We are a survey and patrol service company, and we build and maintain our own field equipment. We need a petrol-engined fixed-wing pusher UAV for camera mapping and line patrol from small strips, 60 a year.

1. Carry 5.6 kg of payload:
   - a 1.65 kg mapping camera looking straight down (62 mm lens barrel, flange with four M4 holes on 80 x 110 mm)
   - its 1.15 kg battery
   - 2.8 kg of other equipment on four M4 holes, 170 x 120 mm.
2. Fly for at least 2.5 hours at 100 km/h.
3. Use the engine that our crews already service: a 70 cc, 5 kW two-stroke flat twin with four M5 mounting holes on a 66 mm square.
4. Stall at no more than 65 km/h in landing trim, fully loaded.
5. Weigh no more than 35 kg at take-off.
6. Withstand 4.4 g in flight at its take-off mass, and a touch-down at 1.5 m/s.
7. Span no more than 4.3 m, to pass our hangar doors.
8. Break down for the van into pieces no longer than 2.1 m. Setting up in the field may need hex keys, but no glue and no re-rigging of the controls.
9. Keep at least 100 mm of ground clearance under the propeller when standing fully loaded.
10. Stand on its own wheels with the camera or any one battery taken out.
11. Keep its controls working after any one battery fails. The engine must stop from a switch outside and by radio. Batteries are charged in place.
12. Work outdoors in strong summer sun.

The maker is a light-engineering job shop. It does no composite lay-up, and this volume won't pay for hardened moulds.

---

**What the aircraft must survive**

1. **Mass.** The target is 22.1 kg with camera and its battery. Adding 2.8 kg of equipment and 4.4 kg of petrol gives 29.3 kg. My estimate from the drawn pieces is heavier, about 25 kg and so 32.2 kg at take-off. I size for 32.2 kg.
2. **Load cases.**
   - Flight: 32.2 x 9.81 x 4.4 = 1,390 N of lift.
   - Touch-down: ½ x 32.2 x 1.5² = 36 J. I allow 900 N on each main wheel and 250 N on the nose wheel.
   - Tail: 0.24 m² at 110 km/h and a lift coefficient of 1.15 gives 160 N, or 80 N a boom.

**Getting a tail past the propeller**

3. **Two booms on the wing.** A single boom under the 584 mm propeller would lie in the 131 mm between blade tips and ground. A 48 mm tube with a 25 mm gap would leave 58 mm. Two booms, 850 mm apart, pass the blade tips with about 110 mm to spare. They carry two fins, with the tailplane through both.
4. **Pod.** Camera and packs go in the nose to balance the engine. The tank lies within 20 mm of the balance point, so burning fuel hardly changes the trim.

**A 3.9 m wing that fits a van**

5. **Split at the pod.** A one-piece wing breaks the 2.1 m limit. Splitting at the booms gives three short pieces, but two spar joints. Two panels of about 1.83 m need one joiner.
6. **Joiner.** This is a 7075 tube, 29.9 mm outside and 25 mm inside. With half the lift 0.83 m out and the pod's side plates at 80 mm, it sees 695 x 0.75 = 521 N·m. Over 1,342 mm³ that is 388 MPa, against a yield of about 500. At 1.5 times the load it yields but holds: 782,000 / 1,851 mm³ (plastic) = 422 MPa.
7. **Flaps.** The wing has 1.17 m². Stalling at 65 km/h needs a lift coefficient of 1.35, about all that a plain section gives. Flaps of 850 mm a side, going down 40 degrees, provide the margin.
8. **Skins on a skeleton.** Film covering would be lighter but carries hardly any torsion. I use 2 mm ASA skins over plywood ribs, with tapered 7075 spar caps. Light webs halve the skin panels to delay buckling.

**Bringing the tail load into a thin wing**

9. **Beam and torque tube.** A 20 x 35 x 1.5 box beam runs from two M5 bolts into each boom. The tailplane lifts at its quarter chord, so at the rear bolt the load is 80 N x 894 mm = 71.5 N·m, about 75 MPa through the holed section. An 80 x 25 x 1 tube inside the wing takes the moment to the root. Its shear is 74,200 / (2 x 1,896 x 1) = 20 MPa clear of the holes.

**Landing on short legs**

10. **Main bow.** With only 10 mm of tyre to give, 36 J means a mean force of 3,600 N. An 8 mm 7075 bow bends instead, by an estimated 36 mm at 900 N a wheel. At the bolt holes it sees 900 x 243 / 712 mm³ = 307 MPa.
11. **Nose leg.** A piston slides in the steered strut on a coil spring, from 47 N extended to 330 N at a rubber buffer after 12 mm. The resting load is about 40 N, so the leg stands extended.
12. **Wheel position.** The main axles lie 67 mm behind the estimated empty balance point, a margin of 25 x 67 = 1,675 kg·mm. Removing the camera uses 990, and removing its battery 1,050.

**One servo type for ten jobs**

13. **Local servos.** Each surface has its own servo and pushrod, so taking the aircraft apart disturbs no linkage. The servo gives 2.0 N·m continuously and 2.5 at peak.
   - Flap at 28 m/s: 480 Pa x 0.102 m² x 0.12 m x 0.55 = 3.2 N·m. Equal levers would stall. A 54 mm horn on a 30 mm arm gives 3.6 rated and 4.5 peak.
   - Aileron and elevator, by the same sum at 110 km/h: 1.1 and 1.2 N·m, against 2.0.
   - Rudder: about 0.5 N·m, against 2.0.
   - Steering: 40 N x 0.8 x 13 mm = 0.4 N·m, against 2.0. At touch-down, 250 N makes it 2.6, over the peak, so the linkage needs a spring that gives, not in the model yet.
   - Surfaces turn on 2.5 mm steel wires in nylon lugs, each locked by a collar.

**Hot engine, plastic cowl**

14. **Mounting.** Four rubber isolators on standoffs carry the engine and its 200 N of thrust into an 8 mm plywood firewall.
15. **Cooling.** Baffles across the cowl drive the air between the cylinder fins. Metal shields stand between the silencers and the nylon, whose temperature has still to be measured.
16. **Cowl joint.** Sintered halves shrink unevenly, so M3 screws pass 4.0 mm holes. Captive washers bridge the holes and can't drop into the propeller.

**Power, leads and fuel**

17. **Supply.** Two 7.4 V, 18 Ah packs, each with its own fuse, switch and ideal diode, feed the servos. Every servo has a 3 A fuse. Together the two packs supply 8 A for three hours, 24 of 36 Ah. The ignition has its own pack, an outside stop switch and a radio cut-off that opens when its signal is lost.
18. **Leads.** They run through ribs and booms, with keyed plugs at wing roots, saddles and fins.
19. **Fuel.** The 6-litre tank slides forward through its frame and lifts out under the canopy. One stopper takes feed, filler and vent. The feed hose runs on the right wall and the vent on the left.

**Making 60 a year**

- Large skins: vacuum-formed ASA, trimmed on a router, which also thins the wing skins' rear lips. The tools are cheap, and the sides need draft.
- Fins, winglets, fairings, cowl, ledges: sintered PA12, which needs no tooling.
- Frames, ribs, webs: laser-cut birch plywood, slotted so that it locates itself.
- Caps, plates, horns, fork: laser-cut sheet, bent where needed.
- Booms, beams, joiner, tail stand: sawn tube and box section.
- Strut, hubs, bushes: turned. Strut block: milled.
- Tank: rotationally moulded HDPE.
- Bought: engine, propeller, servos, pushrods, bearings, tyres, batteries, avionics, fasteners.
- None of the parts made in-house or to order needs lay-up or a hardened mould.

**Assembly**

1. Slot and bond frames, trays and side plates, fit strut block and servos, and bond all into the tub.
2. Bolt on the engine and link the throttle.
3. Bond on deck, joiner sleeve and fairings.
4. Fit landing gear, cowl, propeller and spinner.
5. Build each wing's skeleton, close it between skins, then hang the surfaces.
6. Build the tail with its fins.
7. In the field, latch the plugs, slide on the wings, bolt on the booms and push on the tail. That is twelve screws, all hex-key.
8. Load tank, packs, avionics and camera through the lids.

**Check against the brief**

1. Payload: met, 1.65 + 1.15 + 2.8 = 5.6 kg. Mounts for the camera and for 2.8 kg behind it are in the bay floor.
2. Endurance: to be tested. Petrol for 2.5 hours allows 1.76 kg/h.
3. Engine: met, four M5 mounts on a 66 mm square.
4. Stall: to be tested. It needs a lift coefficient of 1.35 with flaps.
5. Take-off mass: not shown yet. The estimate of 32.2 kg is less than a tenth below 35, so all pieces must be weighed, deeper fins included.
6. Strength: to be tested. Wing skins are the weak spot. At 1.1 mm, I estimate that panels would buckle from 4.3 MPa, against about 4 at limit load. The trade asks for 1.5 times that load, 6 MPa, and strong sun adds up to 5.6 MPa (see 12), 11.6 MPa in all. So the skins are 2 mm thick, with the last 3 mm of their rear lips thinned inside to 1.1 mm, clear of flaps and ailerons: 4.3 x (2 / 1.1)² = 14 MPa. This costs about 1.3 kg, which lies in the wing and so hardly adds to its bending. At touch-down the bow stores 900 x 0.036 = 32 of the 36 J; a drop test must show that tyres and nose leg take the rest. The nose spring also has a finite life at full stroke, which must be worked out to set when it is replaced.
7. Span: met, 3.9 m against 4.3.
8. Breakdown: met, 1.83 m against 2.1, hex keys only, no glue and no linkage undone.
9. Propeller clearance: met, 131 mm with the legs unloaded and about 120 mm fully loaded against 100, as the sagging bow also tips the tail down. The price of short legs is that the propeller strikes first, at about 13 degrees nose-up. Broken blades can hit the crew, and protection from this is missed: the lower fins must reach down far enough to touch first, and their depth and the load on the booms have to be worked out.
10. Standing: met by calculation for any one item, with the rest in place. To reach a pack, canopy and avionics tray come off too; their moments have still to be added. With camera and payload battery both out, the tail must be propped. Each aircraft is delivered with a stand of sawn tube that clips under a boom, to be fitted before the second item is lifted out.
11. Battery failure, stopping, charging: met by the circuit, with one 8-pole charging socket for all four packs. One flight pack alone lasts about 2¼ hours at 8 A. If the ignition pack fails, the engine stops and the aircraft glides under control.
12. Sun: to be tested. ASA weathers well, but expands by about 0.00007 per degree more than the aluminium caps. With a stiffness of 2,000 MPa, skins that warm by 40 degrees are squeezed by up to 40 x 0.00007 x 2,000 = 5.6 MPa, so the wing's load test must be done hot. It also dislikes petrol, so spills must be wiped off.

Two limits for the crews: full flap only below 100 km/h, and only short ground runs, with the cowl on. Long runs are missed: they would need the upper cowl off, which bares hot silencers beside a turning propeller, so the cowl's air outlets must grow until a ground test shows that it cools when shut, at some cost in drag.

The model that follows lacks the deeper lower fins, the larger cowl outlets and the spring in the steering linkage, and all three hold up its release. The tail stand isn't drawn either, but must be there at delivery.

design.py (build123d, millimetres) builds the pieces and their assembly, and ends with product, the parts list, where each made piece names the folder of its shop programs. Its other words: bodies: what moves as one, the first standing still; joins: how the copies of a body hold; joints: a tree, each at 0 in the pose drawn; stops: copies that meet at the end of a range; loops: pins that close a linkage; rolls: how it runs on the floor; springs: their two ends; cables: drawn only; order: each copy with the way it comes from, and how far; show: about six seconds of the product at work; along: threaded on before the wire is fixed; carries: the load of its use; yearly: how many are made in a year; spec: the ratings, loads, sizes and flows of such a product; drives: what moves each axis; tools: tool points with their payload; balances: it walks, flies, swims or balances. Part 1 of 5:

FILE: design.py
"""Twin-boom pusher UAV: petrol flat twin, three-blade propeller, flaps, ailerons, split elevator, two rudders, tricycle gear."""

import math
from functools import cache

from build123d import *


# X points aft from the nose, Y to the right wing, Z up.
# The structure is sized for 32.2 kg at 4.4 g, 80 N on each boom's end, and a touch-down at 1.5 m/s.
GLUE, TRIM = 0.15, 0.08  # bond line; what each formed edge stands back from its joint
CLEAR = {3: 3.4, 4: 4.5, 5: 5.5, 6: 6.6}  # clearance holes, ISO 273
INSERT_HOLE = {3: 4, 4: 5}
PILOT = 2.3  # for ST2.9 screws
SIDES = (-1, 1)
HAND = {-1: "left", 1: "right"}
SUB = Mode.SUBTRACT
FOOT = (Align.CENTER, Align.CENTER, Align.MIN)
HEAD = (Align.CENTER, Align.CENTER, Align.MAX)

# ---- Pod: x from the nose along the joint of tub and deck, z from that joint
NOSE_X, NOSE_Z, POD_PITCH = 10, 273, 2.5
POD_START, POD_END, POD_WALL, POD_DRAFT = 12, 1410, 1.6, 3
POD_ROWS = [  # x, half width, height, depth, fullness above, fullness below
    (0, 0, 0, 0, 0.1, 0.1),
    (25, 43, 48, 37, 0.1, 0.2),
    (100, 88, 113, 74, 0.1, 0.4),
    (220, 121, 173, 98, 0.15, 0.6),
    (380, 138, 195, 111, 0.25, 0.8),
    (600, 140, 180, 118, 0.45, 0.9),
    (800, 137, 164, 119, 0.65, 0.9),
    (1000, 131, 156, 111, 0.8, 0.9),
    (1200, 120, 152, 87, 0.85, 0.9),
    (1410, 102, 150, 46, 0.85, 0.9),
]
SEAM = 0.4
NOSE_FLAT, PORT_D = 1, 8  # the pitot port in the nose cap
CANOPY_END, CANOPY_SILL = 765, 110
CANOPY_SCREW_X, CANOPY_SCREW_Z = (250, 480, 720), 119
HATCH_X, HATCH_SILL = (1000, 1260), 140
HATCH_SCREW_X, HATCH_SCREW_Y = (1009, 1251), 25
LEDGE_WALL, LEDGE_LAP, LEDGE_SEAT, LEDGE_SPLIT = 2, 11, 18, 430
HATCH_LEDGE_HALF = (84, 68)  # at its front and rear
SWITCH_X, SWITCH_Z, SWITCH_D = (195, 230, 380, 265), 30, 20  # on the right side: a master switch for each pack, stop switch, charging socket
STATIC_AT, STATIC_D, FILL_AT, FILL_D, DRAIN_X, DRAIN_D = (470, 40), 6, (800, 36), 10, 848, 8  # static ports, fuel valve, drain of the tank bay
ANTENNA_X, ANTENNA_D, VENT_X, VENT_D = 1240, 12, 1325, 6

# ---- Frames and trays of birch plywood
THIN_PLY, PLY, NOSE_PLY, THICK_PLY, FIREWALL_PLY, SLOT_PLAY = 1.5, 4, 5, 6, 8, 0.2
NOSE_FRAME_X, BAY_FRAME_X, FRONT_FRAME_X, REAR_FRAME_X = 325, 576, 836, 1166
FIREWALL_X = POD_END - FIREWALL_PLY
FRAME_RIM, BOX_TOP = 22, 122
PACK_TRAY_Z, BAY_FLOOR_Z, AVIONICS_Z, TANK_FLOOR_Z, SHELF_Z = -40, -80, 64, -64, -26  # upper faces
PACK_TRAY_X, BAY_HALF, BOX_HALF = 100, 86, 80
AVIONICS_X, AVIONICS_HALF, PILLAR_X, PILLAR_Y = (142, 430), 84, (156, 285), 77
TRAY_STUD = (5, PLY + 0.2, 10, 3)  # shoulder and head of the screws in the front pillars
PAYLOAD_X, PAYLOAD_BOLTS = 700, (170, 120)
TANK_BAR, TANK_BAR_Z, TANK_BAR_BOLT = (204, 24), 15, 93
HOSE_WAYS, HOSE_WAY_D = {FRONT_FRAME_X: (104, 45), REAR_FRAME_X: (98, 30)}, 10  # feed on the right, vent on the left
HANGER, HANGER_R, HANGER_DROP = 2, 23, 56
STRINGER_X, STRINGER_WIDE = 120, 9
TAB, TAB_Y = 24, 52
SIDE_TAB_Z = (-25, 55)

# ---- Wing: x from the hinge line, y along the span, z from the joint of the skins
HINGE_X, WING_Z, DIHEDRAL = 1190, 404, 2
ROOT_Y, TIP_Y, WING_SKIN = 150, 1850, 2
WING_NOSE, WING_THICK, WING_EDGE = (255, 178), (54, 28), (16, 7.8)  # root and tip: chord ahead of the hinge, depth, half depth at the shroud
SHROUD_X, LIP_X, LIP_WALL = -5, -8, 1.1  # end of the section; from where the wing's skins are thinned inside, and to what, for flaps and ailerons
WING_FOIL = {1: [(0, 0.22), (0.1, 0.5), (0.45, 0.78), (0.75, 0.52)], -1: [(0, 0.17), (0.1, 0.33), (0.45, 0.55), (0.75, 0.39)]}  # after NACA 63-412
EVEN_WALL = (1.4, 0.5, 1.25, 1)  # how far each of those poles moves in for a wall of 1
RIB, RIB_RIM, THICK_RIBS = 3, 4, 3  # the root rib and the two under the boom are of the thick plywood
RIB_Y = (153, 401.5, 450.5, 640, 830, 1080, 1335, 1580, 1828)
SPAR_X, REAR_SPAR_X, CAP_THICK, CAP_WIDE = -128, -19.5, 2, (24, 8)
FRONT_WEB_SHARE, MID_WEB_X, WEB_RIM, WEB_POST, WEB_PITCH = 0.47, -68, 4, 9, 62  # light webs that halve the skins' panels
NOSE_LAP, NOSE_STRIP = 8, 0.8  # the strip behind the seam of the leading edge
TORQUE_TUBE, TORQUE_TUBE_AT, PACKER_X = (80, 25, 1), (-73, 2.7), -65  # from the boom to the root rib
JOINER_X, JOINER_Z, JOINER_D, JOINER_WALL, JOINER_HALF = 1036, 419, 30, 2.5, 402
SLEEVE_D, SLEEVE_WALL, SLEEVE_END, JOINER_PLAY = 32, 1, 405, 0.1  # the sleeves are honed and the joiner is ground
LOCK_Y, JOINER_PLUG, JOINER_NOSE, LOCK_SEAT = 385, 28, 3, 11.9  # the wing screw and the plug that it goes into
CRADLE_GRIP, CRADLE_WALL, CRADLE_SHEATH = 32, 4, 1  # length and wall of its rings, and wall between them
ROOT_PIN_X, ROOT_PIN_D, ROOT_PIN_LONG, ROOT_PLUG_X = -42, 8, 30, -85
FAIRING_ROWS = [(149.5, 255, 1), (115, 263, 1.08), (60, 300, 1.45)]  # y, chord ahead of the hinge, swell
FAIRING_TAIL, FAIRING_WALL = (138, -12), 1.5
WINGLET_ROWS = [  # y, z, cant, leading edge, trailing edge, depth
    (1850, 0, 0, -178, 28, 28),
    (1868, 1, 8, -171, 28, 25),
    (1884, 6, 25, -138, 28, 18),
    (1897, 18, 48, -66, 35, 11),
    (1909, 38, 62, -22, 48, 9),
    (1921, 63, 64, 3, 63, 8.2),
    (1933, 88, 65, 26, 77, 7.5),
    (1941, 105, 65, 41, 85, 6.7),
    (1949, 122, 65, 56, 93, 5.9),
    (1957, 140, 65, 72, 102, 5),
]
SPIGOT, WINGLET_WALL = 11, 2.2

# ---- Tailplane: axes as for the wing
BOOM_Y, BOOM_Z, TAIL_X = 425, 452, 2135
TAIL_HALF, TAIL_TIP, TAIL_SKIN = 500, 514, 1.1
TAIL_NOSE, TAIL_THICK, TAIL_EDGE = 150, 27, 10
TAIL_FOIL = [(0, 0.2), (0.1, 0.42), (0.45, 0.66), (0.75, 0.46)]
TAIL_SPAR_X, TAIL_RIB_Y = -118, (62, 186, 320, 410, 440)
TAIL_CAP_THICK, TAIL_CAP_WIDE = 1, (12, 8)  # at the middle and at the ends
TAIL_NOTCH, TAIL_SLOT_GAP, TAIL_LAND = 14, 0.4, (-90, -68)  # cable way in the leading edge; bond line in the fins, and the land there that locates it

# ---- Control surfaces: x from the hinge, y along it
SURFACE_SKIN, TRAILING_HALF, WIRE_D = 1, 0.9, 2.5
SURFACES = {  # ends, chords and nose radii there, hinges, the horn's place and length, plain ribs, droop at mid travel
    "flap": dict(ends=(152, 1002), chord=(138, 103), nose=(14.7, 10.6), hinges=(185, 540, 895), horn=900, lever=54, ribs=(153.5, 181.5, 543.5, 1000.5), rake=20),
    "aileron": dict(ends=(1005, 1846), chord=(77, 52), nose=(10.5, 6.5), hinges=(1010, 1415, 1841), horn=1420, lever=30, ribs=(1006.5, 1844.5), rake=10),
    "elevator": dict(ends=(1, TAIL_TIP), chord=(86, 86), nose=(8.7, 8.7), hinges=(9, 250, 480), horn=255, lever=30, ribs=(2.5, 483.5, 512.5), rake=0),
}
NEUTRAL = 5  # droop of the wing's surfaces in cruise
DROOP = {("flap", -1): 45, ("flap", 1): 45, ("aileron", -1): 40, ("aileron", 1): 25, ("elevator", -1): 0, ("elevator", 1): 0}
LUG, LUG_HIGH, LUG_FLANGE, LUG_SLOT, LUG_SLOT_END = 3, 9, (14, 12, 2.5), 4, 8
HORN, HORN_ROOT, HORN_EYE, HORN_BORE, LUG_BORE = 3, (11, 26), 5, WIRE_D + 0.1, WIRE_D + 0.2
PIN_COLLAR, PIN_COLLAR_STEP, PIN_POINT = (8, 4), 4.25, 0.5  # a collar locks each hinge pin, that far from a lug

# ---- Standard servo, 40 x 20 with holes 48 x 10: z along its shaft, from the top of its case
SERVO_BODY, SERVO_MID, SERVO_SEAT, SERVO_LUG, SERVO_HOLES = (40, 20, 38), 10, -10.5, (54, 18, 2.5), (48, 10)
ARM, ARM_TOP, ARM_THICK, BALL_LONG, BALL_D = 30, 7, 3, 7, 6
BALL_Z = ARM_TOP + BALL_LONG / 2
WING_ROD, SHORT_ROD, LINK_HOLE, RUDDER_HORN_THICK = 80, 56, 3.1, 4
BAY_SIZE, BAY_SHIFT, BAY_SCREWS, BAY_CORNER, COVER_PAD = (72, 78), (-70, -13), (60, 66), 6, 3.1  # servo covers under wing and tailplane; the last is their depth within the rim
BRACKET_REACH, BRACKET_BASE, BRACKET_HOLES, BRACKET_DROP, BRACKET_WALL = 38, (44, 46), (32, 30), -21, 3
PLUG_SECTION, SOCKET_LONG, PLUG_LONG, PLUG_NOSE, PLUG_ROOM = (22, 10), 14, 20, 6.5, 2

# ---- Booms
BOOM_D, BOOM_WALL, BOOM_START, BOOM_END, BOOM_NOSE = 48, 1, 1270, 1872, 3
SADDLE_ROWS = [(-182, 4, -5, -15, -10), (-150, 16, 15, -22, -7), (-110, 24, 32, -24, -4), (-60, 27, 38, -24, -2), (10, 26.5, 33, -24, 0), (80, 24, 24, -24, 0)]  # x, half width, top, bottom, widest line
SADDLE_WALL, SADDLE_SPIGOT = 1.5, 80
SADDLE_SCREW_X, SADDLE_SCREW_SEAT = -170, 7  # holds the saddle's nose down; its seat above the skin
NUT_BRIDGE = 16  # width of the strip for its nut
BEAM, BEAM_CORNER = (20, 35, 1.5), 2.5  # width, height and wall of the box beam from the bolts into the boom
BOOM_BOLT_X, BOOM_SEAT, CRUSH_D, CRUSH_HOLE = (-105, -40), 3, 10, 10.2
BOOM_PLATE, BOOM_PLATE_WIDE, BOOM_PLATE_END = 6, (16, 40), 11  # its waist and its ends
BOOM_PLUG_AT, BOOM_LEAD_X, BOOM_LEAD_D = (-66, -16.3), -95, 8  # the connector lies inboard of the beam
TAIL_SCREW_X, BOOM_CORE = (1812, 1842), 72

# ---- Fin: x from the mouth of its socket, z from the boom's axis
FIN_X, FIN_WALL, FIN_SWEEP = 1790, 1.2, 25
FIN_ROWS = [  # x, half width at the boom, height, depth, half width above, half width below, rise of the shoulders
    (0, 25.4, 26.5, 25.6, 25.4, 25.4, 0.9),
    (50, 25.8, 39, 28, 25.8, 25.8, 0.82),
    (95, 25.4, 58, 36, 24.5, 24.5, 0.68),
    (140, 21, 88, 57, 18.5, 18, 0.56),
    (178, 17, 126, 83, 14.5, 13, 0.6),
    (215, 14.5, 170, 113, 13, 10, 0.7),
    (252, 12.5, 215, 127, 12.5, 8, 0.8),
    (287, 10.5, 255, 125, 11.5, 6, 0.9),
    (317, 8, 277, 119, 11, 4.2, 0.9),
    (345, 4.8, 286, 111, 10, 2.8, 0.9),
    (372, 2.4, 289, 102, 9, 2, 0.9),
]
FIN_TRAILING = [(346, 33), (346, -25), (362, -130)]
SKID_X, SKID_Z, SKID_PEGS, PEG = 128, -43, (185, 262), (6, 5)  # the lower fin is bonded on, so that each piece fits the powder bed
PEG_HOLE, PEG_SLOT = 6.3, 7.5  # the rear hole is a slot, as each sintered piece shrinks in its own way
FIN_RIB_X, FIN_RIB_Z = 140, (115, 185)
RUDDER_FOOT, RUDDER_Z, RUDDER_SPAN = (252, 35), (36.5, 289), (-10, 310)  # foot of the hinge; lower and upper edge; along the hinge
RUDDER_CHORD, RUDDER_NOSE, RUDDER_HINGES, RUDDER_HORN = (107, 43), (11.6, 2.6), (50, 200), 22
RUDDER_LIP, RUDDER_WIRE, RUDDER_SERVO_SEAT = (7, 4.4), (0.5, 279), 12.5  # the fin's edge ahead of the hinge; ends of the pin; the servo's lugs off the middle

# ---- Engine: x as in the pod, y and z from the crankshaft
THRUST_Z = 79
MOUNT_SQUARE, MOUNT_WASHER, STANDOFF_LONG, STANDOFF_D, ISOLATOR = 66, 1.2, 27, 16, (20, 15, 8)
ENGINE_X = POD_END + STANDOFF_LONG + ISOLATOR[1]
CYLINDER_X, CYLINDER_OFFSET, CARB_X, CARB_Z, CARB_SIDE = 1508, 7, 1500, -62, 22
SILENCER_Y, SILENCER_Z, SILENCER_HIGH, SILENCER_SCREWS = 72, 41, 28, 40
SILENCER_SCREW_X, SILENCER_TAP, WEDGE_WASHER = -10, 14, 1.8
SHIELD, SHIELD_GAP, SHIELD_BEND, SHIELD_HALF, SHIELD_SKIRT, SHIELD_X = 0.8, 3, 2.5, 31, 20, (-34, 36)  # heat shields over the silencers
BAFFLE, BAFFLE_GAP, BAFFLE_SEAT = 0.8, 3, 5  # a wall across the cowl drives the air through the fins
ENGINE_ROCK = 2.5  # degrees each way about the crankshaft, on the isolators
STACK_X, STACK_Y, STACK_D, STACK_TOP, STACK_GAP = 1526, 72, 22, 162, 10
STAY_Z, STAY, STAY_BOLT, CLIP_BAND = 147, (12, 2), 53, 0.8  # between the stacks
HUB_X, BACKPLATE, PROP_HUB, PROP_WASHER, HUB_CIRCLE, PILOT_D, PILOT_END = 1614, 4, 28, 4, 29, 10, 1664
PROP_D, PROP_PITCH, PROP_POSE = 584, 254, 47
BLADE_ROWS = [(20, 30, 16), (50, 36, 12), (90, 46, 9), (140, 50, 7), (190, 45, 5), (240, 36, 3.6), (275, 26, 2.6), (PROP_D / 2, 14, 1.6)]  # radius, chord, depth
SPINNER_D, SPINNER_LONG, SPINNER_WALL, SPINNER_CORNER = 124, 90, 2, 10
BACKPLATE_LIP, BACKPLATE_GROOVE = 2, (3.5, 2.5)  # the lip keeps the spinner's rim from spreading at speed; width and depth of the groove within it
SPINNER_TONGUE, SPINNER_PLAY = 2.2, 0.2  # the rim's square tongue lies in that groove
COWL_WALL, COWL_FLANGE = 1.6, (14, 6)
COWL_ROWS = [  # x, half width, height, depth, fullness above, fullness below
    (1413, 172, 90, 84, 0.7, 0.5),
    (1435, 183, 100, 91, 0.75, 0.5),
    (1472, 187, 104, 95, 0.8, 0.5),
    (1520, 177, 99, 91, 0.8, 0.5),
    (1565, 142, 87, 81, 0.6, 0.4),
    (1595, 98, 74, 72, 0.28, 0.2),
    (1611, 66, 65, 65, 0.1, 0.1),
]
CHIN_ROWS = [(1413, 88, 124), (1585, 46, 116)]  # x, half width, depth
CHIN_OUTLET, COWL_VENT = (22, -98, 26, 24), (66, 44, 30, 32)  # y, z, width, height
COOLING_OUTLET_AT, COOLING_OUTLET = (1546, 88), (56, 52, 14)  # under each cylinder
COWL_SCREWS = ((1422, 167), (1580, 113))
COWL_HOLE = 4  # wide for M3, as each sintered half shrinks in its own way
COWL_WASHER = (6, 0.6)  # bridges that hole; it comes captive on its screw (ISO 10644), so none falls into the propeller
COWL_BAR, COWL_BAR_HALF, COWL_BAR_BOLT = (20, 3), 172, 70
COWL_CLIP, COWL_CLIP_WIDE, COWL_CLIP_Z, COWL_CLIP_SCREWS, COWL_CLIP_NUT = (20, 50, 2), 16, {-1: -119, 1: 87}, (32, 44), 12  # above and below

# ---- Landing gear
WHEEL_D, TYRE_WIDE, HUB_D, HUB_WIDE = 90, 30, 42, 26
HUB_LIP = 5  # keeps the tyre on as it grows at take-off speed
BEARING = (8, 22, 7)  # 608
COLLAR, AXLE_WASHER, AXLE_HOLE, BEARING_PRESS = 8, 1.6, 8.2, 0.014
HUB_BORE, HUB_HOLE_D, HUB_HOLE_CIRCLE = 18, 6, 32
MAIN_X, MAIN_Y, NOSE_WHEEL_X = 1100, 291, 345
BOW_Z, BOW_THICK, BOW_WIDE, BOW_SLOPE, BOW_RADII, BOW_FOOT = -110, 8, (50, 26), 52, (76, 64), 12
BOW_MIDDLE = 80  # its width at the bolts
GEAR_BLOCK, GEAR_BEARER, GEAR_BOLTS, GEAR_PLATE, GEAR_WASHER = (BOW_MIDDLE, 20), (90, 168, 12), (40, 96), (60, 16, 6), 1.6
BEARER_WINDOW = (56, 56, 12)
# The nose leg
STRUT_X, STRUT_D, STRUT_FOOT, JOURNAL_D, STRUT_BORE, STRUT_FLATS = 312, 18, -165, 12, 84, 8
PISTON_D, PISTON_FLANGE, PISTON_IN, STROKE, CROSS_PIN, PIN_UP = 12, (30, 6), 32, 12, 3, 14
BUFFER, OVERTRAVEL = (20, 4.5), 2  # the rubber ring that ends the stroke; how much further the slot runs
FORK, FORK_CROWN, FORK_SHOULDER, FORK_HIGH, FORK_EYE, FORK_SCREWS = 3, 32, 11, 52, 10, 20
BUSH_D, BUSH_LONG, BUSH_FLANGE, END_PLAY, BLOCK_Z = 16, 12, (20, 2), 0.2, -51
STRUT_TAP, STRUT_CORE, BLOCK_TAP, BLOCK_CORE = 13, (4.2, 16), 13, (3.3, 16)  # depth of thread; size and depth of its core hole
STRUT_SLOT, PIN_HOLE = CROSS_PIN + 0.1, CROSS_PIN - 0.02
STRUT_SPRING = (11.4, 2.2, 13, 2)  # outside, wire, active coils, preload: 47 N extended, 330 N at the buffer

# ---- Tank, packs, camera and avionics, in the pod's axes
TANK, TANK_X, TANK_CORNER, TANK_WALL, TANK_PAD = (320, 154, 138), 1003, 16, 2.5, 8
FILLER_Z, FILLER_D, NIPPLE_CIRCLE, NIPPLE_D = 100, 32, 16, 4.4  # one stopper in the front wall, above the floor, takes feed, filler and vent
CLUNK, CLUNK_X = (12, 20), 1125
TANK_STRAP_X, PACK_STRAP_X, STRAP = (900, 1135), (140, 215), (20, 1)
PACK_X, PAYLOAD_PACK, FLIGHT_PACK, PACK_GAP = 177, (145, 44, 88), (145, 44, 44), 3
IGNITION_PACK_X, IGNITION_PACK = 276, (26, 66, 52)
CAMERA_X, CAMERA_BOLTS, LENS_D = 490, (80, 110), 62
BOARD_X, BOARD, BOARD_HOLES = 215, (140, 96, 1.6), (130, 86)
BOARD_POST, POST_STUD, POST_TAP = 8, 10, 6
BOARD_PLUGS = {
    "left pack": (-60, -16), "right pack": (-60, 16), "supply A": (13, -37), "supply B": (13, 25),
    "steering": (42, -33), "left wing": (42, -14), "right wing": (42, 14), "throttle": (42, 33), "autopilot": (62, 0),
}
UNITS = {  # x, y, level, size
    "Autopilot": (355, 0, AVIONICS_Z + 4, (82, 46, 22)),
    "Satellite receiver": (402, -56, AVIONICS_Z, (50, 50, 16)),
    "Telemetry radio": (396, 62, AVIONICS_Z, (58, 34, 16)),
    "Airspeed sensor": (315, -66, AVIONICS_Z, (26, 20, 12)),
    "Ignition unit": (1206, 0, SHELF_Z, (70, 46, 26)),
}
RECEIVER_X, RECEIVER_Y, RECEIVER = 225, 67, (48, 26, 14)
FILTER_D, GROMMET_WALL = 14, 2

# ---- Places that follow from the sizes
POD = Location((NOSE_X, 0, NOSE_Z), (0, -POD_PITCH, 0))
ENGINE = POD * Pos(0, 0, THRUST_Z)
WING = {side: Location((HINGE_X, 0, WING_Z), (side * DIHEDRAL, 0, 0)) for side in SIDES}
TAIL = Pos(TAIL_X, 0, BOOM_Z)
FIN = {side: Pos(FIN_X, side * BOOM_Y, BOOM_Z) for side in SIDES}
RUDDER_HINGE = Location((RUDDER_FOOT[0], 0, RUDDER_FOOT[1]), (0, FIN_SWEEP, 0))
FAIRING_BUILD = Rot(0, 45, 0)  # the root fairings lie across the diagonal of the powder bed
ALONG_X, ACROSS, UPRIGHT, OVER = Rot(0, 90, 0), Location(Plane.YZ), Location(Plane.XZ), Rot(180, 0, 0)


def at(place, x=0, y=0, z=0):
    return (place * Pos(x, y, z)).position


def way(place, x=0, y=0, z=0):
    return (at(place, x, y, z) - at(place)).normalized()


def facing(origin, z_dir, x_dir=None):
    return Location(Plane(origin, x_dir=x_dir, z_dir=z_dir))


def corners(size):
    return [(i * size[0] / 2, j * size[1] / 2) for i in SIDES for j in SIDES]


def sin(degrees):
    return math.sin(math.radians(degrees))


def cos(degrees):
    return math.cos(math.radians(degrees))


def tan(degrees):
    return math.tan(math.radians(degrees))


JOINER_IN_POD = at(POD.inverse(), JOINER_X, 0, JOINER_Z)
MAIN_AXLE = at(POD.inverse(), MAIN_X, 0, WHEEL_D / 2)
NOSE_AXLE = at(POD.inverse(), NOSE_WHEEL_X, 0, WHEEL_D / 2)
BOOM_IN_WING = at(WING[1].inverse(), HINGE_X, BOOM_Y, BOOM_Z)
ROOT_LEVEL = at(WING[1], 0, ROOT_Y, 2)
ROOT_CABLE = at(POD.inverse(), HINGE_X + ROOT_PLUG_X, 0, ROOT_LEVEL.Z)
BOW_OUTER = MAIN_Y - HUB_WIDE / 2 - COLLAR
BOW_RUN = (BOW_Z - MAIN_AXLE.Z - BOW_THICK / 2 - BOW_FOOT - (BOW_RADII[0] + BOW_THICK / 2) * (1 - cos(BOW_SLOPE)) - (BOW_RADII[1] + BOW_THICK / 2) * cos(BOW_SLOPE)) / sin(BOW_SLOPE)
BOW_FLAT = BOW_OUTER - BOW_THICK / 2 - (BOW_RADII[0] + BOW_THICK / 2) * sin(BOW_SLOPE) - BOW_RUN * cos(BOW_SLOPE) - (BOW_RADII[1] + BOW_THICK / 2) * (1 - sin(BOW_SLOPE))
GEAR_BLOCK_HIGH = TANK_FLOOR_Z - THICK_PLY - GEAR_BEARER[2] - BOW_Z
BLOCK = (2 * (NOSE_FRAME_X - STRUT_X), *BRACKET_BASE)
STRUT_SHOULDER = BLOCK_Z - BLOCK[2] / 2 - BUSH_FLANGE[1]
STEERING_Z = BLOCK_Z + BLOCK[2] / 2 + BUSH_FLANGE[1] + END_PLAY
CROWN_Z = NOSE_AXLE.Z + FORK_HIGH + FORK
PISTON_LONG = round(STRUT_FOOT + PISTON_IN - CROWN_Z, 1)
SPRING_LONG = STRUT_FOOT + STRUT_BORE - CROWN_Z - PISTON_LONG
TANK_Z = TANK_FLOOR_Z + TANK_PAD
THROTTLE_SERVO_Y = CARB_SIDE + 1 + ARM_THICK - ARM_TOP
THROTTLE_ROD = CARB_X - FIREWALL_X + BRACKET_REACH
FIN_SOCKET = BOOM_END - FIN_X
FORK_INSIDE = HUB_WIDE + 2 * COLLAR
FLIGHT_PACK_Y = (PAYLOAD_PACK[1] + FLIGHT_PACK[1]) / 2 + PACK_GAP
PILLAR_LONG = AVIONICS_Z - PLY - PACK_TRAY_Z
PILLARS = [(x, side * PILLAR_Y) for x in PILLAR_X for side in SIDES]
TUBE_X = [TORQUE_TUBE_AT[0] + end * TORQUE_TUBE[0] / 2 for end in SIDES]
TUBE_Z = [TORQUE_TUBE_AT[1] + up * TORQUE_TUBE[1] / 2 for up in SIDES]
TUBE_Y = (RIB_Y[0] + THICK_PLY / 2 + GLUE, RIB_Y[2] + THICK_PLY / 2)
BEAM_X = (TUBE_X[0], SADDLE_ROWS[-1][0] + SADDLE_SPIGOT)
BEAM_Z = (TUBE_Z[1] + BOOM_SEAT, TUBE_Z[1] + BOOM_SEAT + BEAM[1])
CRUSH_LONG = BEAM[1] - BEAM[2]


# ================================================================ curves and plain bodies
def spline_at(xs, ys, x):
    """The natural cubic spline through xs and ys, at x."""
    n = len(xs) - 1
    h = [b - a for a, b in zip(xs, xs[1:])]
    up, rest, bend = [0] * n, [0] * n, [0] * (n + 1)
    for i in range(1, n):
        pivot = 2 * (h[i - 1] + h[i]) - h[i - 1] * up[i - 1]
        up[i] = h[i] / pivot
        rest[i] = (6 * ((ys[i + 1] - ys[i]) / h[i] - (ys[i] - ys[i - 1]) / h[i - 1]) - h[i - 1] * rest[i - 1]) / pivot
    for i in range(n - 1, 0, -1):
        bend[i] = rest[i] - up[i] * bend[i + 1]
    i = min(max(sum(v <= x for v in xs) - 1, 0), n - 1)
    a, b = (xs[i + 1] - x) / h[i], (x - xs[i]) / h[i]
    return a * ys[i] + b * ys[i + 1] + ((a**3 - a) * bend[i] + (b**3 - b) * bend[i + 1]) * h[i] ** 2 / 6


def row_at(rows, x, inset=0, sizes=3, warp=float):
    """A table's row at x; its first sizes are taken inset further in, square to the surface."""
    xs = [warp(r[0]) for r in rows]
    columns = [[r[k] for r in rows] for k in range(1, len(rows[0]))]
    row = [spline_at(xs, c, warp(x)) for c in columns]
    slopes = [(spline_at(xs, c, warp(x + 0.01)) - v) / 0.01 for c, v in zip(columns[:sizes], row)]
    return [v - inset * math.hypot(1, s) for v, s in zip(row, slopes)] + row[sizes:]


def between(pair, ends, value):
    return pair[0] + (pair[1] - pair[0]) * (value - ends[0]) / (ends[1] - ends[0])


def steps(first, last, count, power=1):
    return [first + (last - first) * (k / (count - 1)) ** power for k in range(count)]


def on_curve(poles, t):
    n = len(poles) - 1
    return [sum(math.comb(n, k) * t**k * (1 - t) ** (n - k) * p[i] for k, p in enumerate(poles)) for i in range(len(poles[0]))]


def crossing(poles, axis, value, first=0.0, last=1.0):
    """The point of a Bezier curve at which one coordinate has that value."""
    rising = on_curve(poles, last)[axis] > on_curve(poles, first)[axis]
    for _ in range(36):
        t = (first + last) / 2
        first, last = (t, last) if (on_curve(poles, t)[axis] < value) == rising else (first, t)
    return on_curve(poles, t)


def arch(half, high, fullness, shoulder=None, rise=0.9, base=0):
    """Poles (y, z) of half a cross-section. Fullness 0.1 is an ellipse, 1 nearly a box."""
    shoulder = half if shoulder is None else shoulder
    side = [(half, base), (shoulder, base + rise * high), (fullness * shoulder, base + (1.6 - rise / 2) * high)]
    return [(-y, z) for y, z in side] + side[::-1]


def across(x, poles):
    return Edge.make_bezier(*[Vector(x, y, z) for y, z in poles])


def along(y, poles):
    return Edge.make_bezier(*[Vector(x, y, z) for x, z in poles])


def closed(first, second=None, through=()):
    """One curve closed by straight lines, or two that run side by side joined at their ends."""
    if second is None:
        return Wire([first, *Wire.make_polygon([first @ 1, *through, first @ 0], close=False).edges()])
    links = [[Edge.make_line(a, b)] if (a - b).length > 1e-6 else [] for a, b in ((first @ 1, second @ 1), (second @ 0, first @ 0))]
    return Wire([first, *links[0], second, *links[1]])


def block(x, y, z):
    """A box between the pairs of limits."""
    return Solid.make_box(*(abs(b - a) for a, b in (x, y, z)), Plane((min(x), min(y), min(z))))


def rod(place, d, first, last):
    """A cylinder on the z axis of a place."""
    return Solid.make_cylinder(d / 2, last - first, Plane((0, 0, first))).moved(place)


def slab(points, half=60):
    """An outline in X and Z, carried through Y."""
    return Solid.extrude(Face(Wire.make_polygon([(x, -half, z) for x, z in points])), (0, 2 * half, 0))


def turned(points):
    """A profile of (radius, z), revolved about Z."""
    with BuildPart() as part:
        with BuildSketch(Plane.XZ):
            Polygon(*points, align=None)
        revolve(axis=Axis.Z)
    return part.part


def blind_thread(place, d, deep, core):
    """A tapped hole with its core hole, from a place whose z axis points out of the work."""
    r, depth = core[0] / 2, core[1]
    return turned([(0, 0), (d / 2, 0), (d / 2, -deep), (r, -deep), (r, -depth), (0, -depth - 0.6 * r)]).moved(place)


def other_hand(piece):
    with BuildPart() as part:
        add(piece)
        mirror(about=Plane.XZ, mode=Mode.REPLACE)
    return part.part


def laid(piece, place):
    with BuildPart() as part:
        add(piece.moved(place))
    return part.part


def plug_window(place, first, last, play=GLUE):
    """The seat of a socket or, with more play, the room round a plug."""
    long, wide = (size / 2 + play for size in PLUG_SECTION)
    return block((-long, long), (-wide, wide), (first, last)).moved(place)


def flat_bar(size, holes):
    """A strip with round corners; holes are (x, y, d)."""
    with BuildPart() as part:
        with BuildSketch():
            RectangleRounded(*size[:2], 3)
            for x, y, d in holes:
                with Locations((x, y)):
                    Circle(d / 2, mode=SUB)
        extrude(amount=size[2])
    return part.part


# ================================================================ pod shells and hatches
def pod_arch(x, up, inset=0):
    half, high, deep, above, below = row_at(POD_ROWS, x, inset, warp=math.sqrt)
    rise = high if up > 0 else deep
    return arch(half, up * rise, above if up > 0 else below, half - 0.9 * rise * sin(POD_DRAFT))


POD_STATIONS = steps(0, POD_START, 5)[1:-1] + [root**2 for root in steps(math.sqrt(POD_START), math.sqrt(POD_END), 34)]


@cache
def pod_shell(up, outer=0, inner=POD_WALL):
    return Solid.make_loft([closed(across(x, pod_arch(x, up, outer)), across(x, pod_arch(x, up, inner))) for x in POD_STATIONS])


def pod_half_width(x, z, inset):
    return crossing(pod_arch(x, 1 if z > 0 else -1, inset), 1, z, 0.5, 1)[0]


def on_pod(x, y=None, z=None, up=1, side=1):
    """A place on the pod's skin, at a given y or z, with its z axis pointing out."""

    def point(x, shift=0):
        poles = pod_arch(x, up)
        v, w = crossing(poles, 0, y + shift) if z is None else crossing(poles, 1, z + shift, 0.5, 1)
        return Vector(x, side * v, w)

    normal = (point(x + 0.5) - point(x - 0.5)).cross(point(x, 0.5) - point(x, -0.5)).normalized()
    outward = normal if normal.dot(point(x) - Vector(x, 0, 0)) > 0 else -normal
    return facing(point(x), outward, point(x + 0.5) - point(x - 0.5))


CANOPY_SCREWS = [on_pod(x, z=CANOPY_SCREW_Z, side=side) for x in CANOPY_SCREW_X for side in SIDES]
HATCH_SCREWS = [on_pod(x, y=side * HATCH_SCREW_Y) for x in HATCH_SCREW_X for side in SIDES]
SWITCHES = [on_pod(x, z=SWITCH_Z) for x in SWITCH_X]
STATIC_PORTS, FILL_VALVE = [on_pod(STATIC_AT[0], z=STATIC_AT[1], side=side) for side in SIDES], on_pod(FILL_AT[0], z=FILL_AT[1])
DECK_PORTS = [*((place, SWITCH_D) for place in SWITCHES), *((place, STATIC_D) for place in STATIC_PORTS), (FILL_VALVE, FILL_D)]
ANTENNA, VENT = on_pod(ANTENNA_X, y=0, up=-1), on_pod(VENT_X, y=0, up=-1)
DECK_HOLES = [(JOINER_IN_POD, SLEEVE_D + 0.5), (ROOT_CABLE, 16)]  # through both sides
TUB_PORTS = [(STRUT_X, STRUT_D + 3), (CAMERA_X, LENS_D), (DRAIN_X, DRAIN_D)]
GEAR_PORT, GEAR_BLOCK_Y = (GEAR_BLOCK[0] + 3, GEAR_BLOCK[1] + 3, 3), [side * GEAR_BOLTS[1] / 2 for side in SIDES]
INSERT_DEPTH = POD_WALL + GLUE + 0.1


def make_pod_tub():
    with BuildPart() as part:
        add(pod_shell(-1))
        add(block((POD_START, POD_END - TRIM), (-150, 150), (-TRIM, -220)), mode=Mode.INTERSECT)
        with BuildSketch():
            for x, d in TUB_PORTS:
                with Locations((x, 0)):
                    Circle(d / 2)
            with Locations([(MAIN_AXLE.X, y) for y in GEAR_BLOCK_Y]):
                RectangleRounded(*GEAR_PORT)
        extrude(amount=-150, mode=SUB)
        add([rod(ANTENNA, ANTENNA_D, -6, 6), rod(VENT, VENT_D, -6, 6)], mode=SUB)
    return part.part


def make_pod_deck():
    with BuildPart() as part:
        add(pod_shell(1))
        add(block((POD_START, POD_END - TRIM), (-150, 150), (TRIM, 220)), mode=Mode.INTERSECT)
        add([block((0, CANOPY_END), (-150, 150), (CANOPY_SILL, 220)), block(HATCH_X, (-150, 150), (HATCH_SILL, 220))], mode=SUB)
        add([rod(Pos(centre) * UPRIGHT, d, -150, 150) for centre, d in DECK_HOLES], mode=SUB)
        add([rod(place, d, -6, 6) for place, d in DECK_PORTS], mode=SUB)
    return part.part


def lid(x, sill, screws):
    with BuildPart() as part:
        add(pod_shell(1))
        add(block((x[0] + SEAM, x[1] - SEAM), (-150, 150), (sill + SEAM, 220)), mode=Mode.INTERSECT)
        add([rod(place, CLEAR[3], -5, 5) for place in screws], mode=SUB)
    return part.part


def make_canopy():
    return lid((0, CANOPY_END), CANOPY_SILL, CANOPY_SCREWS)


def make_top_hatch():
    return lid(HATCH_X, HATCH_SILL, HATCH_SCREWS)


def ledge(band, screws):
    """A strip under the edge of an opening, with bosses for inserts."""
    with BuildPart() as part:
        add(pod_shell(1, POD_WALL + GLUE, POD_WALL + GLUE + LEDGE_WALL))
        add(band, mode=Mode.INTERSECT)
        add([rod(place, 9, -INSERT_DEPTH - 6, -INSERT_DEPTH - 1) for place in screws])
        add([rod(place, INSERT_HOLE[3], -12, 0) for place in screws], mode=SUB)
    return part.part


def make_front_ledge():
    return ledge(block((0, LEDGE_SPLIT - 1), (-150, 150), (CANOPY_SILL - LEDGE_LAP, CANOPY_SILL + LEDGE_SEAT)), CANOPY_SCREWS[:2])


def make_rear_ledge():
    low, high, first, last = CANOPY_SILL - LEDGE_LAP, CANOPY_SILL + LEDGE_SEAT, CANOPY_END - LEDGE_SEAT, CANOPY_END + LEDGE_LAP
    return ledge(slab([(LEDGE_SPLIT + 1, low), (last, low), (last, 220), (first, 220), (first, high), (LEDGE_SPLIT + 1, high)], 150), CANOPY_SCREWS[2:])


def make_hatch_ledge():
    with BuildPart() as band:
        with BuildSketch(Plane.XY.offset(100)):
            for lap, narrow, mode in ((LEDGE_LAP, 0, Mode.ADD), (-LEDGE_SEAT, 24, SUB)):
                front, rear = (half - narrow for half in HATCH_LEDGE_HALF)
                Polygon((HATCH_X[0] - lap, -front), (HATCH_X[1] + lap, -rear), (HATCH_X[1] + lap, rear), (HATCH_X[0] - lap, front), align=None, mode=mode)
        extrude(amount=100)
    return ledge(band.part, HATCH_SCREWS)


NOSE_TIP = facing((NOSE_FLAT, 0, 0), (-1, 0, 0))
NOSE_PORT = [(1.5, -22), (2.2, -22), (2.5, -21), (2.5, -12), (PORT_D / 2, -10.5), (PORT_D / 2, 0), (7, 0), (7, 0.4), (3, NOSE_FLAT), (1.5, NOSE_FLAT)]


def make_nose_cap():
    """Its spigot is bonded into tub and deck."""

    def body(first, last, inset):
        stations = [root**2 for root in steps(math.sqrt(first), math.sqrt(last), 6)]
        return Solid.make_loft([closed(*(across(x, pod_arch(x, up, inset)) for up in SIDES)) for x in stations])

    with BuildPart() as part:
        add(body(NOSE_FLAT, POD_START - GLUE, 0))
        add(body(POD_START - 1, POD_START + SPIGOT, POD_WALL + GLUE))
        add(body(POD_START - 3, POD_START + SPIGOT + 1, POD_WALL + GLUE + LEDGE_WALL), mode=SUB)
        add(rod(NOSE_TIP, PORT_D + 0.2, -POD_START, 1), mode=SUB)
    return part.part


def make_nose_port():
    """Takes the ram air to the airspeed sensor."""
    return turned(NOSE_PORT)


# ================================================================ frames and trays
def pod_outline(x, thick, inset=0):
    """The largest cross-section that a plate from x to x + thick can have."""
    pairs = [zip(*(pod_arch(v, up, POD_WALL + GLUE + inset) for v in (x, x + thick))) for up in SIDES]
    arches = [[(min(a[0], b[0], key=abs), min(a[1], b[1], key=abs), 0) for a, b in pair] for pair in pairs]
    return Face(closed(*(Edge.make_bezier(*poles) for poles in arches)))


def tray_outline(first, last, z, thick=PLY, spare=0):
    """The largest plan that a tray with its upper face at z can have."""
    edge = [(x, min(pod_half_width(x, level, POD_WALL + GLUE + spare) for level in (z, z - thick))) for x in steps(first, last, 9)]
    return Face(closed(*(Edge.make_spline([Vector(x, side * y) for x, y in edge]) for side in SIDES)))


def frame(x, thick, top=None, window=None, trays=(), side_plates=False, holes=()):
    """A cross frame: window holds (lower edge, upper edge, half width); trays are (level, thickness, y) of what tabs into it; holes are (y, z, d)."""
    with BuildPart() as part:
        with BuildSketch():
            add(pod_outline(x, thick))
            if top:
                with Locations((0, top)):
                    Rectangle(400, 200, align=(Align.CENTER, Align.MIN), mode=SUB)
            for low, high, half in window or ():
                with BuildSketch(mode=SUB) as opening:
                    add(pod_outline(x, thick, FRAME_RIM))
                    with Locations((0, (low + high) / 2)):
                        RectangleRounded(2 * half, high - low, 10, mode=Mode.INTERSECT)
            with Locations([(side * min(pod_half_width(v, PLY / 2, POD_WALL + GLUE) for v in (x, x + thick)), 0) for side in SIDES]):
                Rectangle(2 * (STRINGER_WIDE + SLOT_PLAY), PLY + SLOT_PLAY, mode=SUB)
            for level, ply, y in trays:
                with Locations([(side * y, level - ply / 2) for side in SIDES]):
                    Rectangle(TAB + SLOT_PLAY, ply + SLOT_PLAY, mode=SUB)
            if side_plates:
                with Locations([(side * (BOX_HALF + PLY / 2), z) for side in SIDES for z in SIDE_TAB_Z]):
                    Rectangle(PLY + SLOT_PLAY, TAB + SLOT_PLAY, mode=SUB)
            for y, z, d in holes:
                with Locations((y, z)):
                    Circle(d / 2, mode=SUB)
        extrude(amount=thick)
    return part.part


def make_nose_frame():
    bolts = [(y, BLOCK_Z + z, CLEAR[4]) for y, z in corners(BRACKET_HOLES)]
    link_nut = (ARM - 2, BLOCK_Z + BLOCK[2] / 2, 14)  # a notch for it at full lock
    return frame(NOSE_FRAME_X, NOSE_PLY, AVIONICS_Z - PLY, [(BLOCK_Z + BLOCK[2] / 2 + 1, AVIONICS_Z - PLY - 16, 100)], [(PACK_TRAY_Z, PLY, TAB_Y), (BAY_FLOOR_Z, PLY, TAB_Y - 10)], holes=[*bolts, link_nut])


def make_bay_frame():
    with BuildPart() as part:
        add(frame(BAY_FRAME_X, PLY, 56, [(BAY_FLOOR_Z - PLY, 200, 112)]))
        add(block((-BAY_HALF - SLOT_PLAY, BAY_HALF + SLOT_PLAY), (BAY_FLOOR_Z - PLY, 0), (0, PLY)), mode=SUB)
    return part.part


def hose_ways(x):
    y, z = HOSE_WAYS[x]
    return [(side * y, z, HOSE_WAY_D) for side in SIDES]


def make_front_frame():
    """The tank slides forward through its window, and lifts out under the canopy."""
    trays = [(BAY_FLOOR_Z, PLY, TAB_Y - 10), (TANK_FLOOR_Z, THICK_PLY, TAB_Y)]
    nuts = [(side * TANK_BAR_BOLT, TANK_BAR_Z, 5.5) for side in SIDES]
    return frame(FRONT_FRAME_X, PLY, None, [(TANK_FLOOR_Z, 150, BOX_HALF)], trays, True, hose_ways(FRONT_FRAME_X) + nuts)


def make_tank_bar():
    """Is screwed across that window: it ties the frame, and stops the tank."""
    return flat_bar((*TANK_BAR, PLY), [(side * TANK_BAR_BOLT, 0, CLEAR[4]) for side in SIDES])


def make_rear_frame():
    return frame(REAR_FRAME_X, PLY, BOX_TOP, [(-14, BOX_TOP - 12, 68)], [(TANK_FLOOR_Z, THICK_PLY, TAB_Y - 10), (SHELF_Z, PLY, TAB_Y - 10)], True, hose_ways(REAR_FRAME_X))


THROTTLE_BRACKET_Y = THROTTLE_SERVO_Y + BRACKET_DROP
FIREWALL_WAYS = {"rod": (THROTTLE_SERVO_Y + BALL_Z, THRUST_Z + CARB_Z - ARM + 3, 16), "fuel": (58, 24, FILTER_D + 2 * GROMMET_WALL), "left lead": (-58, 96, 22), "right lead": (58, 96, 22), "sensor": (-20, 128, 10)}
COWL_CLIP_Y = {-1: THROTTLE_BRACKET_Y, 1: 0}


def make_firewall():
    holes = [(y, THRUST_Z + z, CLEAR[5]) for y, z in corners((MOUNT_SQUARE, MOUNT_SQUARE))]
    holes += [(THROTTLE_BRACKET_Y + y, THRUST_Z + CARB_Z + z, CLEAR[4]) for z, y in corners(BRACKET_HOLES)]
    holes += [(side * COWL_BAR_BOLT, THRUST_Z - COWL_BAR[0] / 2, CLEAR[4]) for side in SIDES]
    holes += [(COWL_CLIP_Y[up], THRUST_Z + COWL_CLIP_Z[up] - up * v, PILOT) for up in SIDES for v in COWL_CLIP_SCREWS]
    slots = [(SHELF_Z + THICK_PLY - PLY, THICK_PLY, TAB_Y - 10)]  # the shelf's tabs lie on their floors, and epoxy fills the rest
    return frame(FIREWALL_X, FIREWALL_PLY, trays=slots, holes=holes + list(FIREWALL_WAYS.values()))


def tray(outline, thick, tabs, windows=(), holes=()):
    """A flat plate: tabs are (from x, to x, y); windows (x, y, length, width, corner); holes (x, y, d)."""
    with BuildPart() as part:
        with BuildSketch():
            add(outline)
            for first, last, y in tabs:
                with Locations([((first + last) / 2, side * y) for side in SIDES]):
                    Rectangle(last - first, TAB)
            for x, y, long, wide, corner in windows:
                with Locations((x, y)):
                    RectangleRounded(long, wide, corner, mode=SUB)
            for x, y, d in holes:
                with Locations((x, y)):
                    Circle(d / 2, mode=SUB)
        extrude(amount=thick)
    return part.part


def strip(first, last, half):
    return Face(Wire.make_polygon([(first, -half), (last, -half), (last, half), (first, half)]))


def strap_slots(x, half, shared=False):
    """On both sides of what is that wide; a shared slot takes the neighbour's strap too."""
    return [(x, side * (half + (PACK_GAP / 2 if shared else 0.5)), STRAP[0] + 2, 4, 1) for side in SIDES]


def make_pack_tray():
    slots = [slot for x in PACK_STRAP_X for slot in strap_slots(x, PAYLOAD_PACK[1] / 2, True) + strap_slots(x, FLIGHT_PACK_Y + FLIGHT_PACK[1] / 2)]
    slots += strap_slots(IGNITION_PACK_X, IGNITION_PACK[1] / 2)
    gear = (NOSE_FRAME_X, 0, 2 * BLOCK[0] + 8, BLOCK[1] + 8, 3)
    tabs = [(NOSE_FRAME_X - 1, NOSE_FRAME_X + NOSE_PLY, TAB_Y)]
    return tray(tray_outline(PACK_TRAY_X, NOSE_FRAME_X, PACK_TRAY_Z), PLY, tabs, [gear, *slots], [(x, y, CLEAR[4]) for x, y in PILLARS])


BAY_NUTS = [(centre + x, y) for centre, bolts in ((CAMERA_X, CAMERA_BOLTS), (PAYLOAD_X, PAYLOAD_BOLTS)) for x, y in corners(bolts)]


def make_bay_floor():
    """Four tee nuts hold the camera, and four more the payload."""
    first = NOSE_FRAME_X + NOSE_PLY
    windows = [(x, 0, 92, 84, 15) for x in (PAYLOAD_X - 56, PAYLOAD_X + 56)] + [(385, 0, 76, 120, 15)]
    holes = [(CAMERA_X, 0, LENS_D + 6), *((x, y, 5.5) for x, y in BAY_NUTS)]
    return tray(strip(first, FRONT_FRAME_X, BAY_HALF), PLY, [(NOSE_FRAME_X, FRONT_FRAME_X + PLY, TAB_Y - 10)], windows, holes)


def make_avionics_tray():
    """Lies on four pillars over the packs and on the nose frame; its front slides under two studs, and it lifts out under the canopy."""
    holes = [(BOARD_X + x, y, CLEAR[3]) for x, y in corners(BOARD_HOLES)] + [(x, y, CLEAR[4]) for x, y in PILLARS[2:]]
    slots = [(x - 10, y, 20 + TRAY_STUD[0], TRAY_STUD[0] + SLOT_PLAY, 2) for x, y in PILLARS[:2]]
    return tray(strip(*AVIONICS_X, AVIONICS_HALF), PLY, [], [(BOARD_X, 0, 112, 76, 10), *slots], holes)


def make_tank_floor():
    first = FRONT_FRAME_X + PLY
    slots = [(x, side * BOX_HALF, STRAP[0] + 2, 10, 1) for x in TANK_STRAP_X for side in SIDES]
    tabs = [(FRONT_FRAME_X, first + 1, TAB_Y), (REAR_FRAME_X - 1, REAR_FRAME_X + PLY, TAB_Y - 10)]
    seats = [(MAIN_AXLE.X, y, GEAR_PLATE[0] + 2 * GLUE, GEAR_PLATE[1] + 2 * GLUE, 3) for y in GEAR_BLOCK_Y]
    return tray(strip(first, REAR_FRAME_X, BOX_HALF + PLY), THICK_PLY, tabs, [(944, 0, 66, 120, 15), (MAIN_AXLE.X, 0, *BEARER_WINDOW), *seats, *slots])

def make_ignition_shelf():
    x, _, _, size = UNITS["Ignition unit"]
    outline = tray_outline(REAR_FRAME_X + PLY, FIREWALL_X, SHELF_Z)
    return tray(outline, PLY, [(REAR_FRAME_X, POD_END, TAB_Y - 10)], [(1315, 0, 136, 130, 20), *strap_slots(x, size[1] / 2)])


def make_side_plate():
    """Carries the joiner sleeve down to the gear floor."""
    first, last = FRONT_FRAME_X + PLY, REAR_FRAME_X
    with BuildPart() as part:
        with BuildSketch():
            Polygon((first, TANK_FLOOR_Z), (last, TANK_FLOOR_Z), (last, 72), (JOINER_IN_POD.X + 50, 72), (JOINER_IN_POD.X + 26, BOX_TOP), (JOINER_IN_POD.X - 26, BOX_TOP), (JOINER_IN_POD.X - 70, 72), (first, 72), align=None)
            with Locations([((first + last) / 2, z) for z in SIDE_TAB_Z]):
                Rectangle(last - first + 2 * PLY, TAB)
            for x, long in ((922, 125), (1105, 80)):
                with Locations((x, 4)):
                    RectangleRounded(long, 92, 22, mode=SUB)
            with Locations((JOINER_IN_POD.X, JOINER_IN_POD.Z)):
                Circle(SLEEVE_D / 2 + GLUE, mode=SUB)
        extrude(amount=PLY / 2, both=True)
    return part.part


def make_sleeve_hanger():
    """Is bonded to the side plate, and hangs it from the sleeve."""
    with BuildPart() as part:
        with BuildSketch():
            Circle(HANGER_R)
            Rectangle(2 * HANGER_R, HANGER_DROP, align=(Align.CENTER, Align.MAX))
            Circle(SLEEVE_D / 2 + GLUE, mode=SUB)
        extrude(amount=HANGER / 2, both=True)
    return part.part


def make_stringer():
    """Backs the joint of tub and deck."""
    edge = [(x, pod_half_width(x, PLY / 2, POD_WALL + GLUE)) for x in steps(STRINGER_X, POD_END, 24, 1.4)]
    with BuildPart() as part:
        with BuildSketch():
            add(Face(closed(*(Edge.make_spline([Vector(x, y - inward) for x, y in edge]) for inward in (0, STRINGER_WIDE)))))
        extrude(amount=PLY / 2, both=True)
    return part.part


# ================================================================ wing and tailplane
def foil(shape, up, nose, thick, edge, inset=0):
    """Poles (x, z) of a section's upper or lower side, from the leading edge to the shroud."""
    first = inset - nose
    return [(first, 0), *((first + u * (SHROUD_X - first), up * (v * thick - share * inset)) for (u, v), share in zip(shape, EVEN_WALL)), (SHROUD_X, up * (edge - inset))]


def wing_foil(y, up, inset=0):
    return foil(WING_FOIL[up], up, *(between(pair, (ROOT_Y, TIP_Y), y) for pair in (WING_NOSE, WING_THICK, WING_EDGE)), inset)


def tail_foil(y, up, inset=0):
    return foil(TAIL_FOIL, up, TAIL_NOSE, TAIL_THICK, TAIL_EDGE, inset)


PANEL = {"flap": (wing_foil, WING_SKIN), "aileron": (wing_foil, WING_SKIN), "elevator": (tail_foil, TAIL_SKIN)}


def skin_z(section, x, y, up, inset=0):
    return crossing(section(y, up, inset), 0, x)[1]


def skin(section, ends, up, outer, inner):
    return Solid.make_loft([closed(along(y, section(y, up, outer)), along(y, section(y, up, inner))) for y in ends], True)


def formed_skin(section, ends, up, wall):
    return skin(section, (ends[0] + TRIM, ends[1] - TRIM), up, 0, wall) - block((-400, 0), (-2000, 2000), (-TRIM, TRIM))


def lip_room(up):
    """What the router takes out of a wing skin's rear lip, from inside."""
    sections = []
    for y in (ROOT_Y - 1, TIP_Y + 1):
        front, rear = (skin_z(wing_foil, x, y, up, LIP_WALL) for x in (LIP_X, SHROUD_X))
        sections.append(Wire.make_polygon([(LIP_X, y, 0), (LIP_X, y, front), (0, y, between((front, rear), (LIP_X, SHROUD_X), 0)), (0, y, 0)]))
    return Solid.make_loft(sections, True)


def panel_body(section, ends, inset=0):
    return Solid.make_loft([closed(*(along(y, section(y, up, inset)) for up in SIDES)) for y in ends], True)


def rib_outline(section, y, inset, first=-400, last=0):
    with BuildSketch() as sketch:
        add(Face(closed(*(Edge.make_bezier(*section(y, up, inset)) for up in SIDES))))
        with Locations(((first + last) / 2, 0)):
            Rectangle(last - first, 100, mode=Mode.INTERSECT)
    return sketch.sketch


def whole_section(nose, thick, edge, tail, inset=0, blunt=0.6):
    """A wing section that runs on past the shroud to a trailing edge."""
    lower, upper = (along(0, foil(WING_FOIL[up], up, nose, thick, edge, inset)) for up in SIDES)
    return Wire([upper, *Wire.make_polygon([upper @ 1, (tail[0], 0, tail[1] + blunt), (tail[0], 0, tail[1] - blunt), lower @ 1], close=False).edges(), lower])


def bay_centre(kind):
    return BAY_SHIFT[0], SURFACES[kind]["horn"] + BAY_SHIFT[1]


def bay_prism(kind, grow, side=1):
    x, y = bay_centre(kind)
    with BuildPart() as part:
        with BuildSketch(Plane((x, side * y, 0))):
            RectangleRounded(BAY_SIZE[0] + 2 * grow, BAY_SIZE[1] + 2 * grow, max(BAY_CORNER + grow, 2))
        extrude(amount=-40)
    return part.part


LOCK_IN_WING = at(WING[1].inverse(), JOINER_X, LOCK_Y, JOINER_Z + SLEEVE_D / 2 + 8)
UPPER_SKIN_HOLES = [(LOCK_IN_WING.X, LOCK_IN_WING.Y, 9), (SADDLE_SCREW_X, BOOM_IN_WING.Y, 6)]
# Under the saddle, for the beam and for the connector: x, y, length, width, corner
UPPER_SKIN_WINDOWS = [(-66.5, BOOM_IN_WING.Y, 97, BEAM[0] + 2, 3), (-69, BOOM_IN_WING.Y - 11, 64, 22, 3)]


@cache
def make_upper_skin(side):
    if side < 0:
        return other_hand(make_upper_skin(1))
    with BuildPart() as part:
        add(formed_skin(wing_foil, (ROOT_Y, TIP_Y), 1, WING_SKIN))
        add(lip_room(1), mode=SUB)
        with BuildSketch():
            for x, y, d in UPPER_SKIN_HOLES:
                with Locations((x, y)):
                    Circle(d / 2)
            for x, y, *size in UPPER_SKIN_WINDOWS:
                with Locations((x, y)):
                    RectangleRounded(*size)
        extrude(amount=50, mode=SUB)
    return part.part


@cache
def make_lower_skin(side):
    if side < 0:
        return other_hand(make_lower_skin(1))
    with BuildPart() as part:
        add(formed_skin(wing_foil, (ROOT_Y, TIP_Y), -1, WING_SKIN))
        add(lip_room(-1), mode=SUB)
        add([bay_prism(kind, 0) for kind in ("flap", "aileron")], mode=SUB)
    return part.part


SPAR_ENDS = (ROOT_Y + THICK_PLY, RIB_Y[-1] + 6)


def cap_face(y, up):
    """Height of a spar cap's outer face."""
    ends = [min(abs(skin_z(wing_foil, SPAR_X + edge * wide / 2, end, up, WING_SKIN + 0.1)) for edge in SIDES) for end, wide in zip(SPAR_ENDS, CAP_WIDE)]
    return up * between(ends, SPAR_ENDS, y)


def joiner_level(y):
    return (JOINER_Z - WING_Z - y * sin(DIHEDRAL)) / cos(DIHEDRAL)


def rib_thick(number):
    return THICK_PLY if number <= THICK_RIBS else RIB


def front_web_x(y):
    return SPAR_X + FRONT_WEB_SHARE * (wing_foil(y, 1)[0][0] - SPAR_X)


def sweep_of(x_at):
    return math.degrees(math.atan((x_at(TIP_Y) - x_at(0)) / TIP_Y))


def lapped_outline(section, y, wall):
    """A rib's outline, with its nose stepped back for the nose strip."""
    lap = section(y, 1)[0][0] + NOSE_LAP + 2 * GLUE
    with BuildSketch() as sketch:
        add(rib_outline(section, y, wall + 0.1, lap, REAR_SPAR_X - RIB / 2))
        add(rib_outline(section, y, wall + NOSE_STRIP + 2 * GLUE, last=lap + 1))
    return sketch.sketch


def tube_and_caps(y, tube):
    """What the spar caps and the torque tube take out of a rib."""
    with BuildSketch() as sketch:
        with Locations([(SPAR_X, cap_face(y, up) + up * (10 - CAP_THICK - 0.1)) for up in SIDES]):
            Rectangle(between(CAP_WIDE, SPAR_ENDS, y) + 2 * GLUE, 20)
        if tube:
            with Locations(TORQUE_TUBE_AT):
                Rectangle(TORQUE_TUBE[0] + 2 * GLUE, TORQUE_TUBE[1] + 2 * GLUE)
    return sketch.sketch
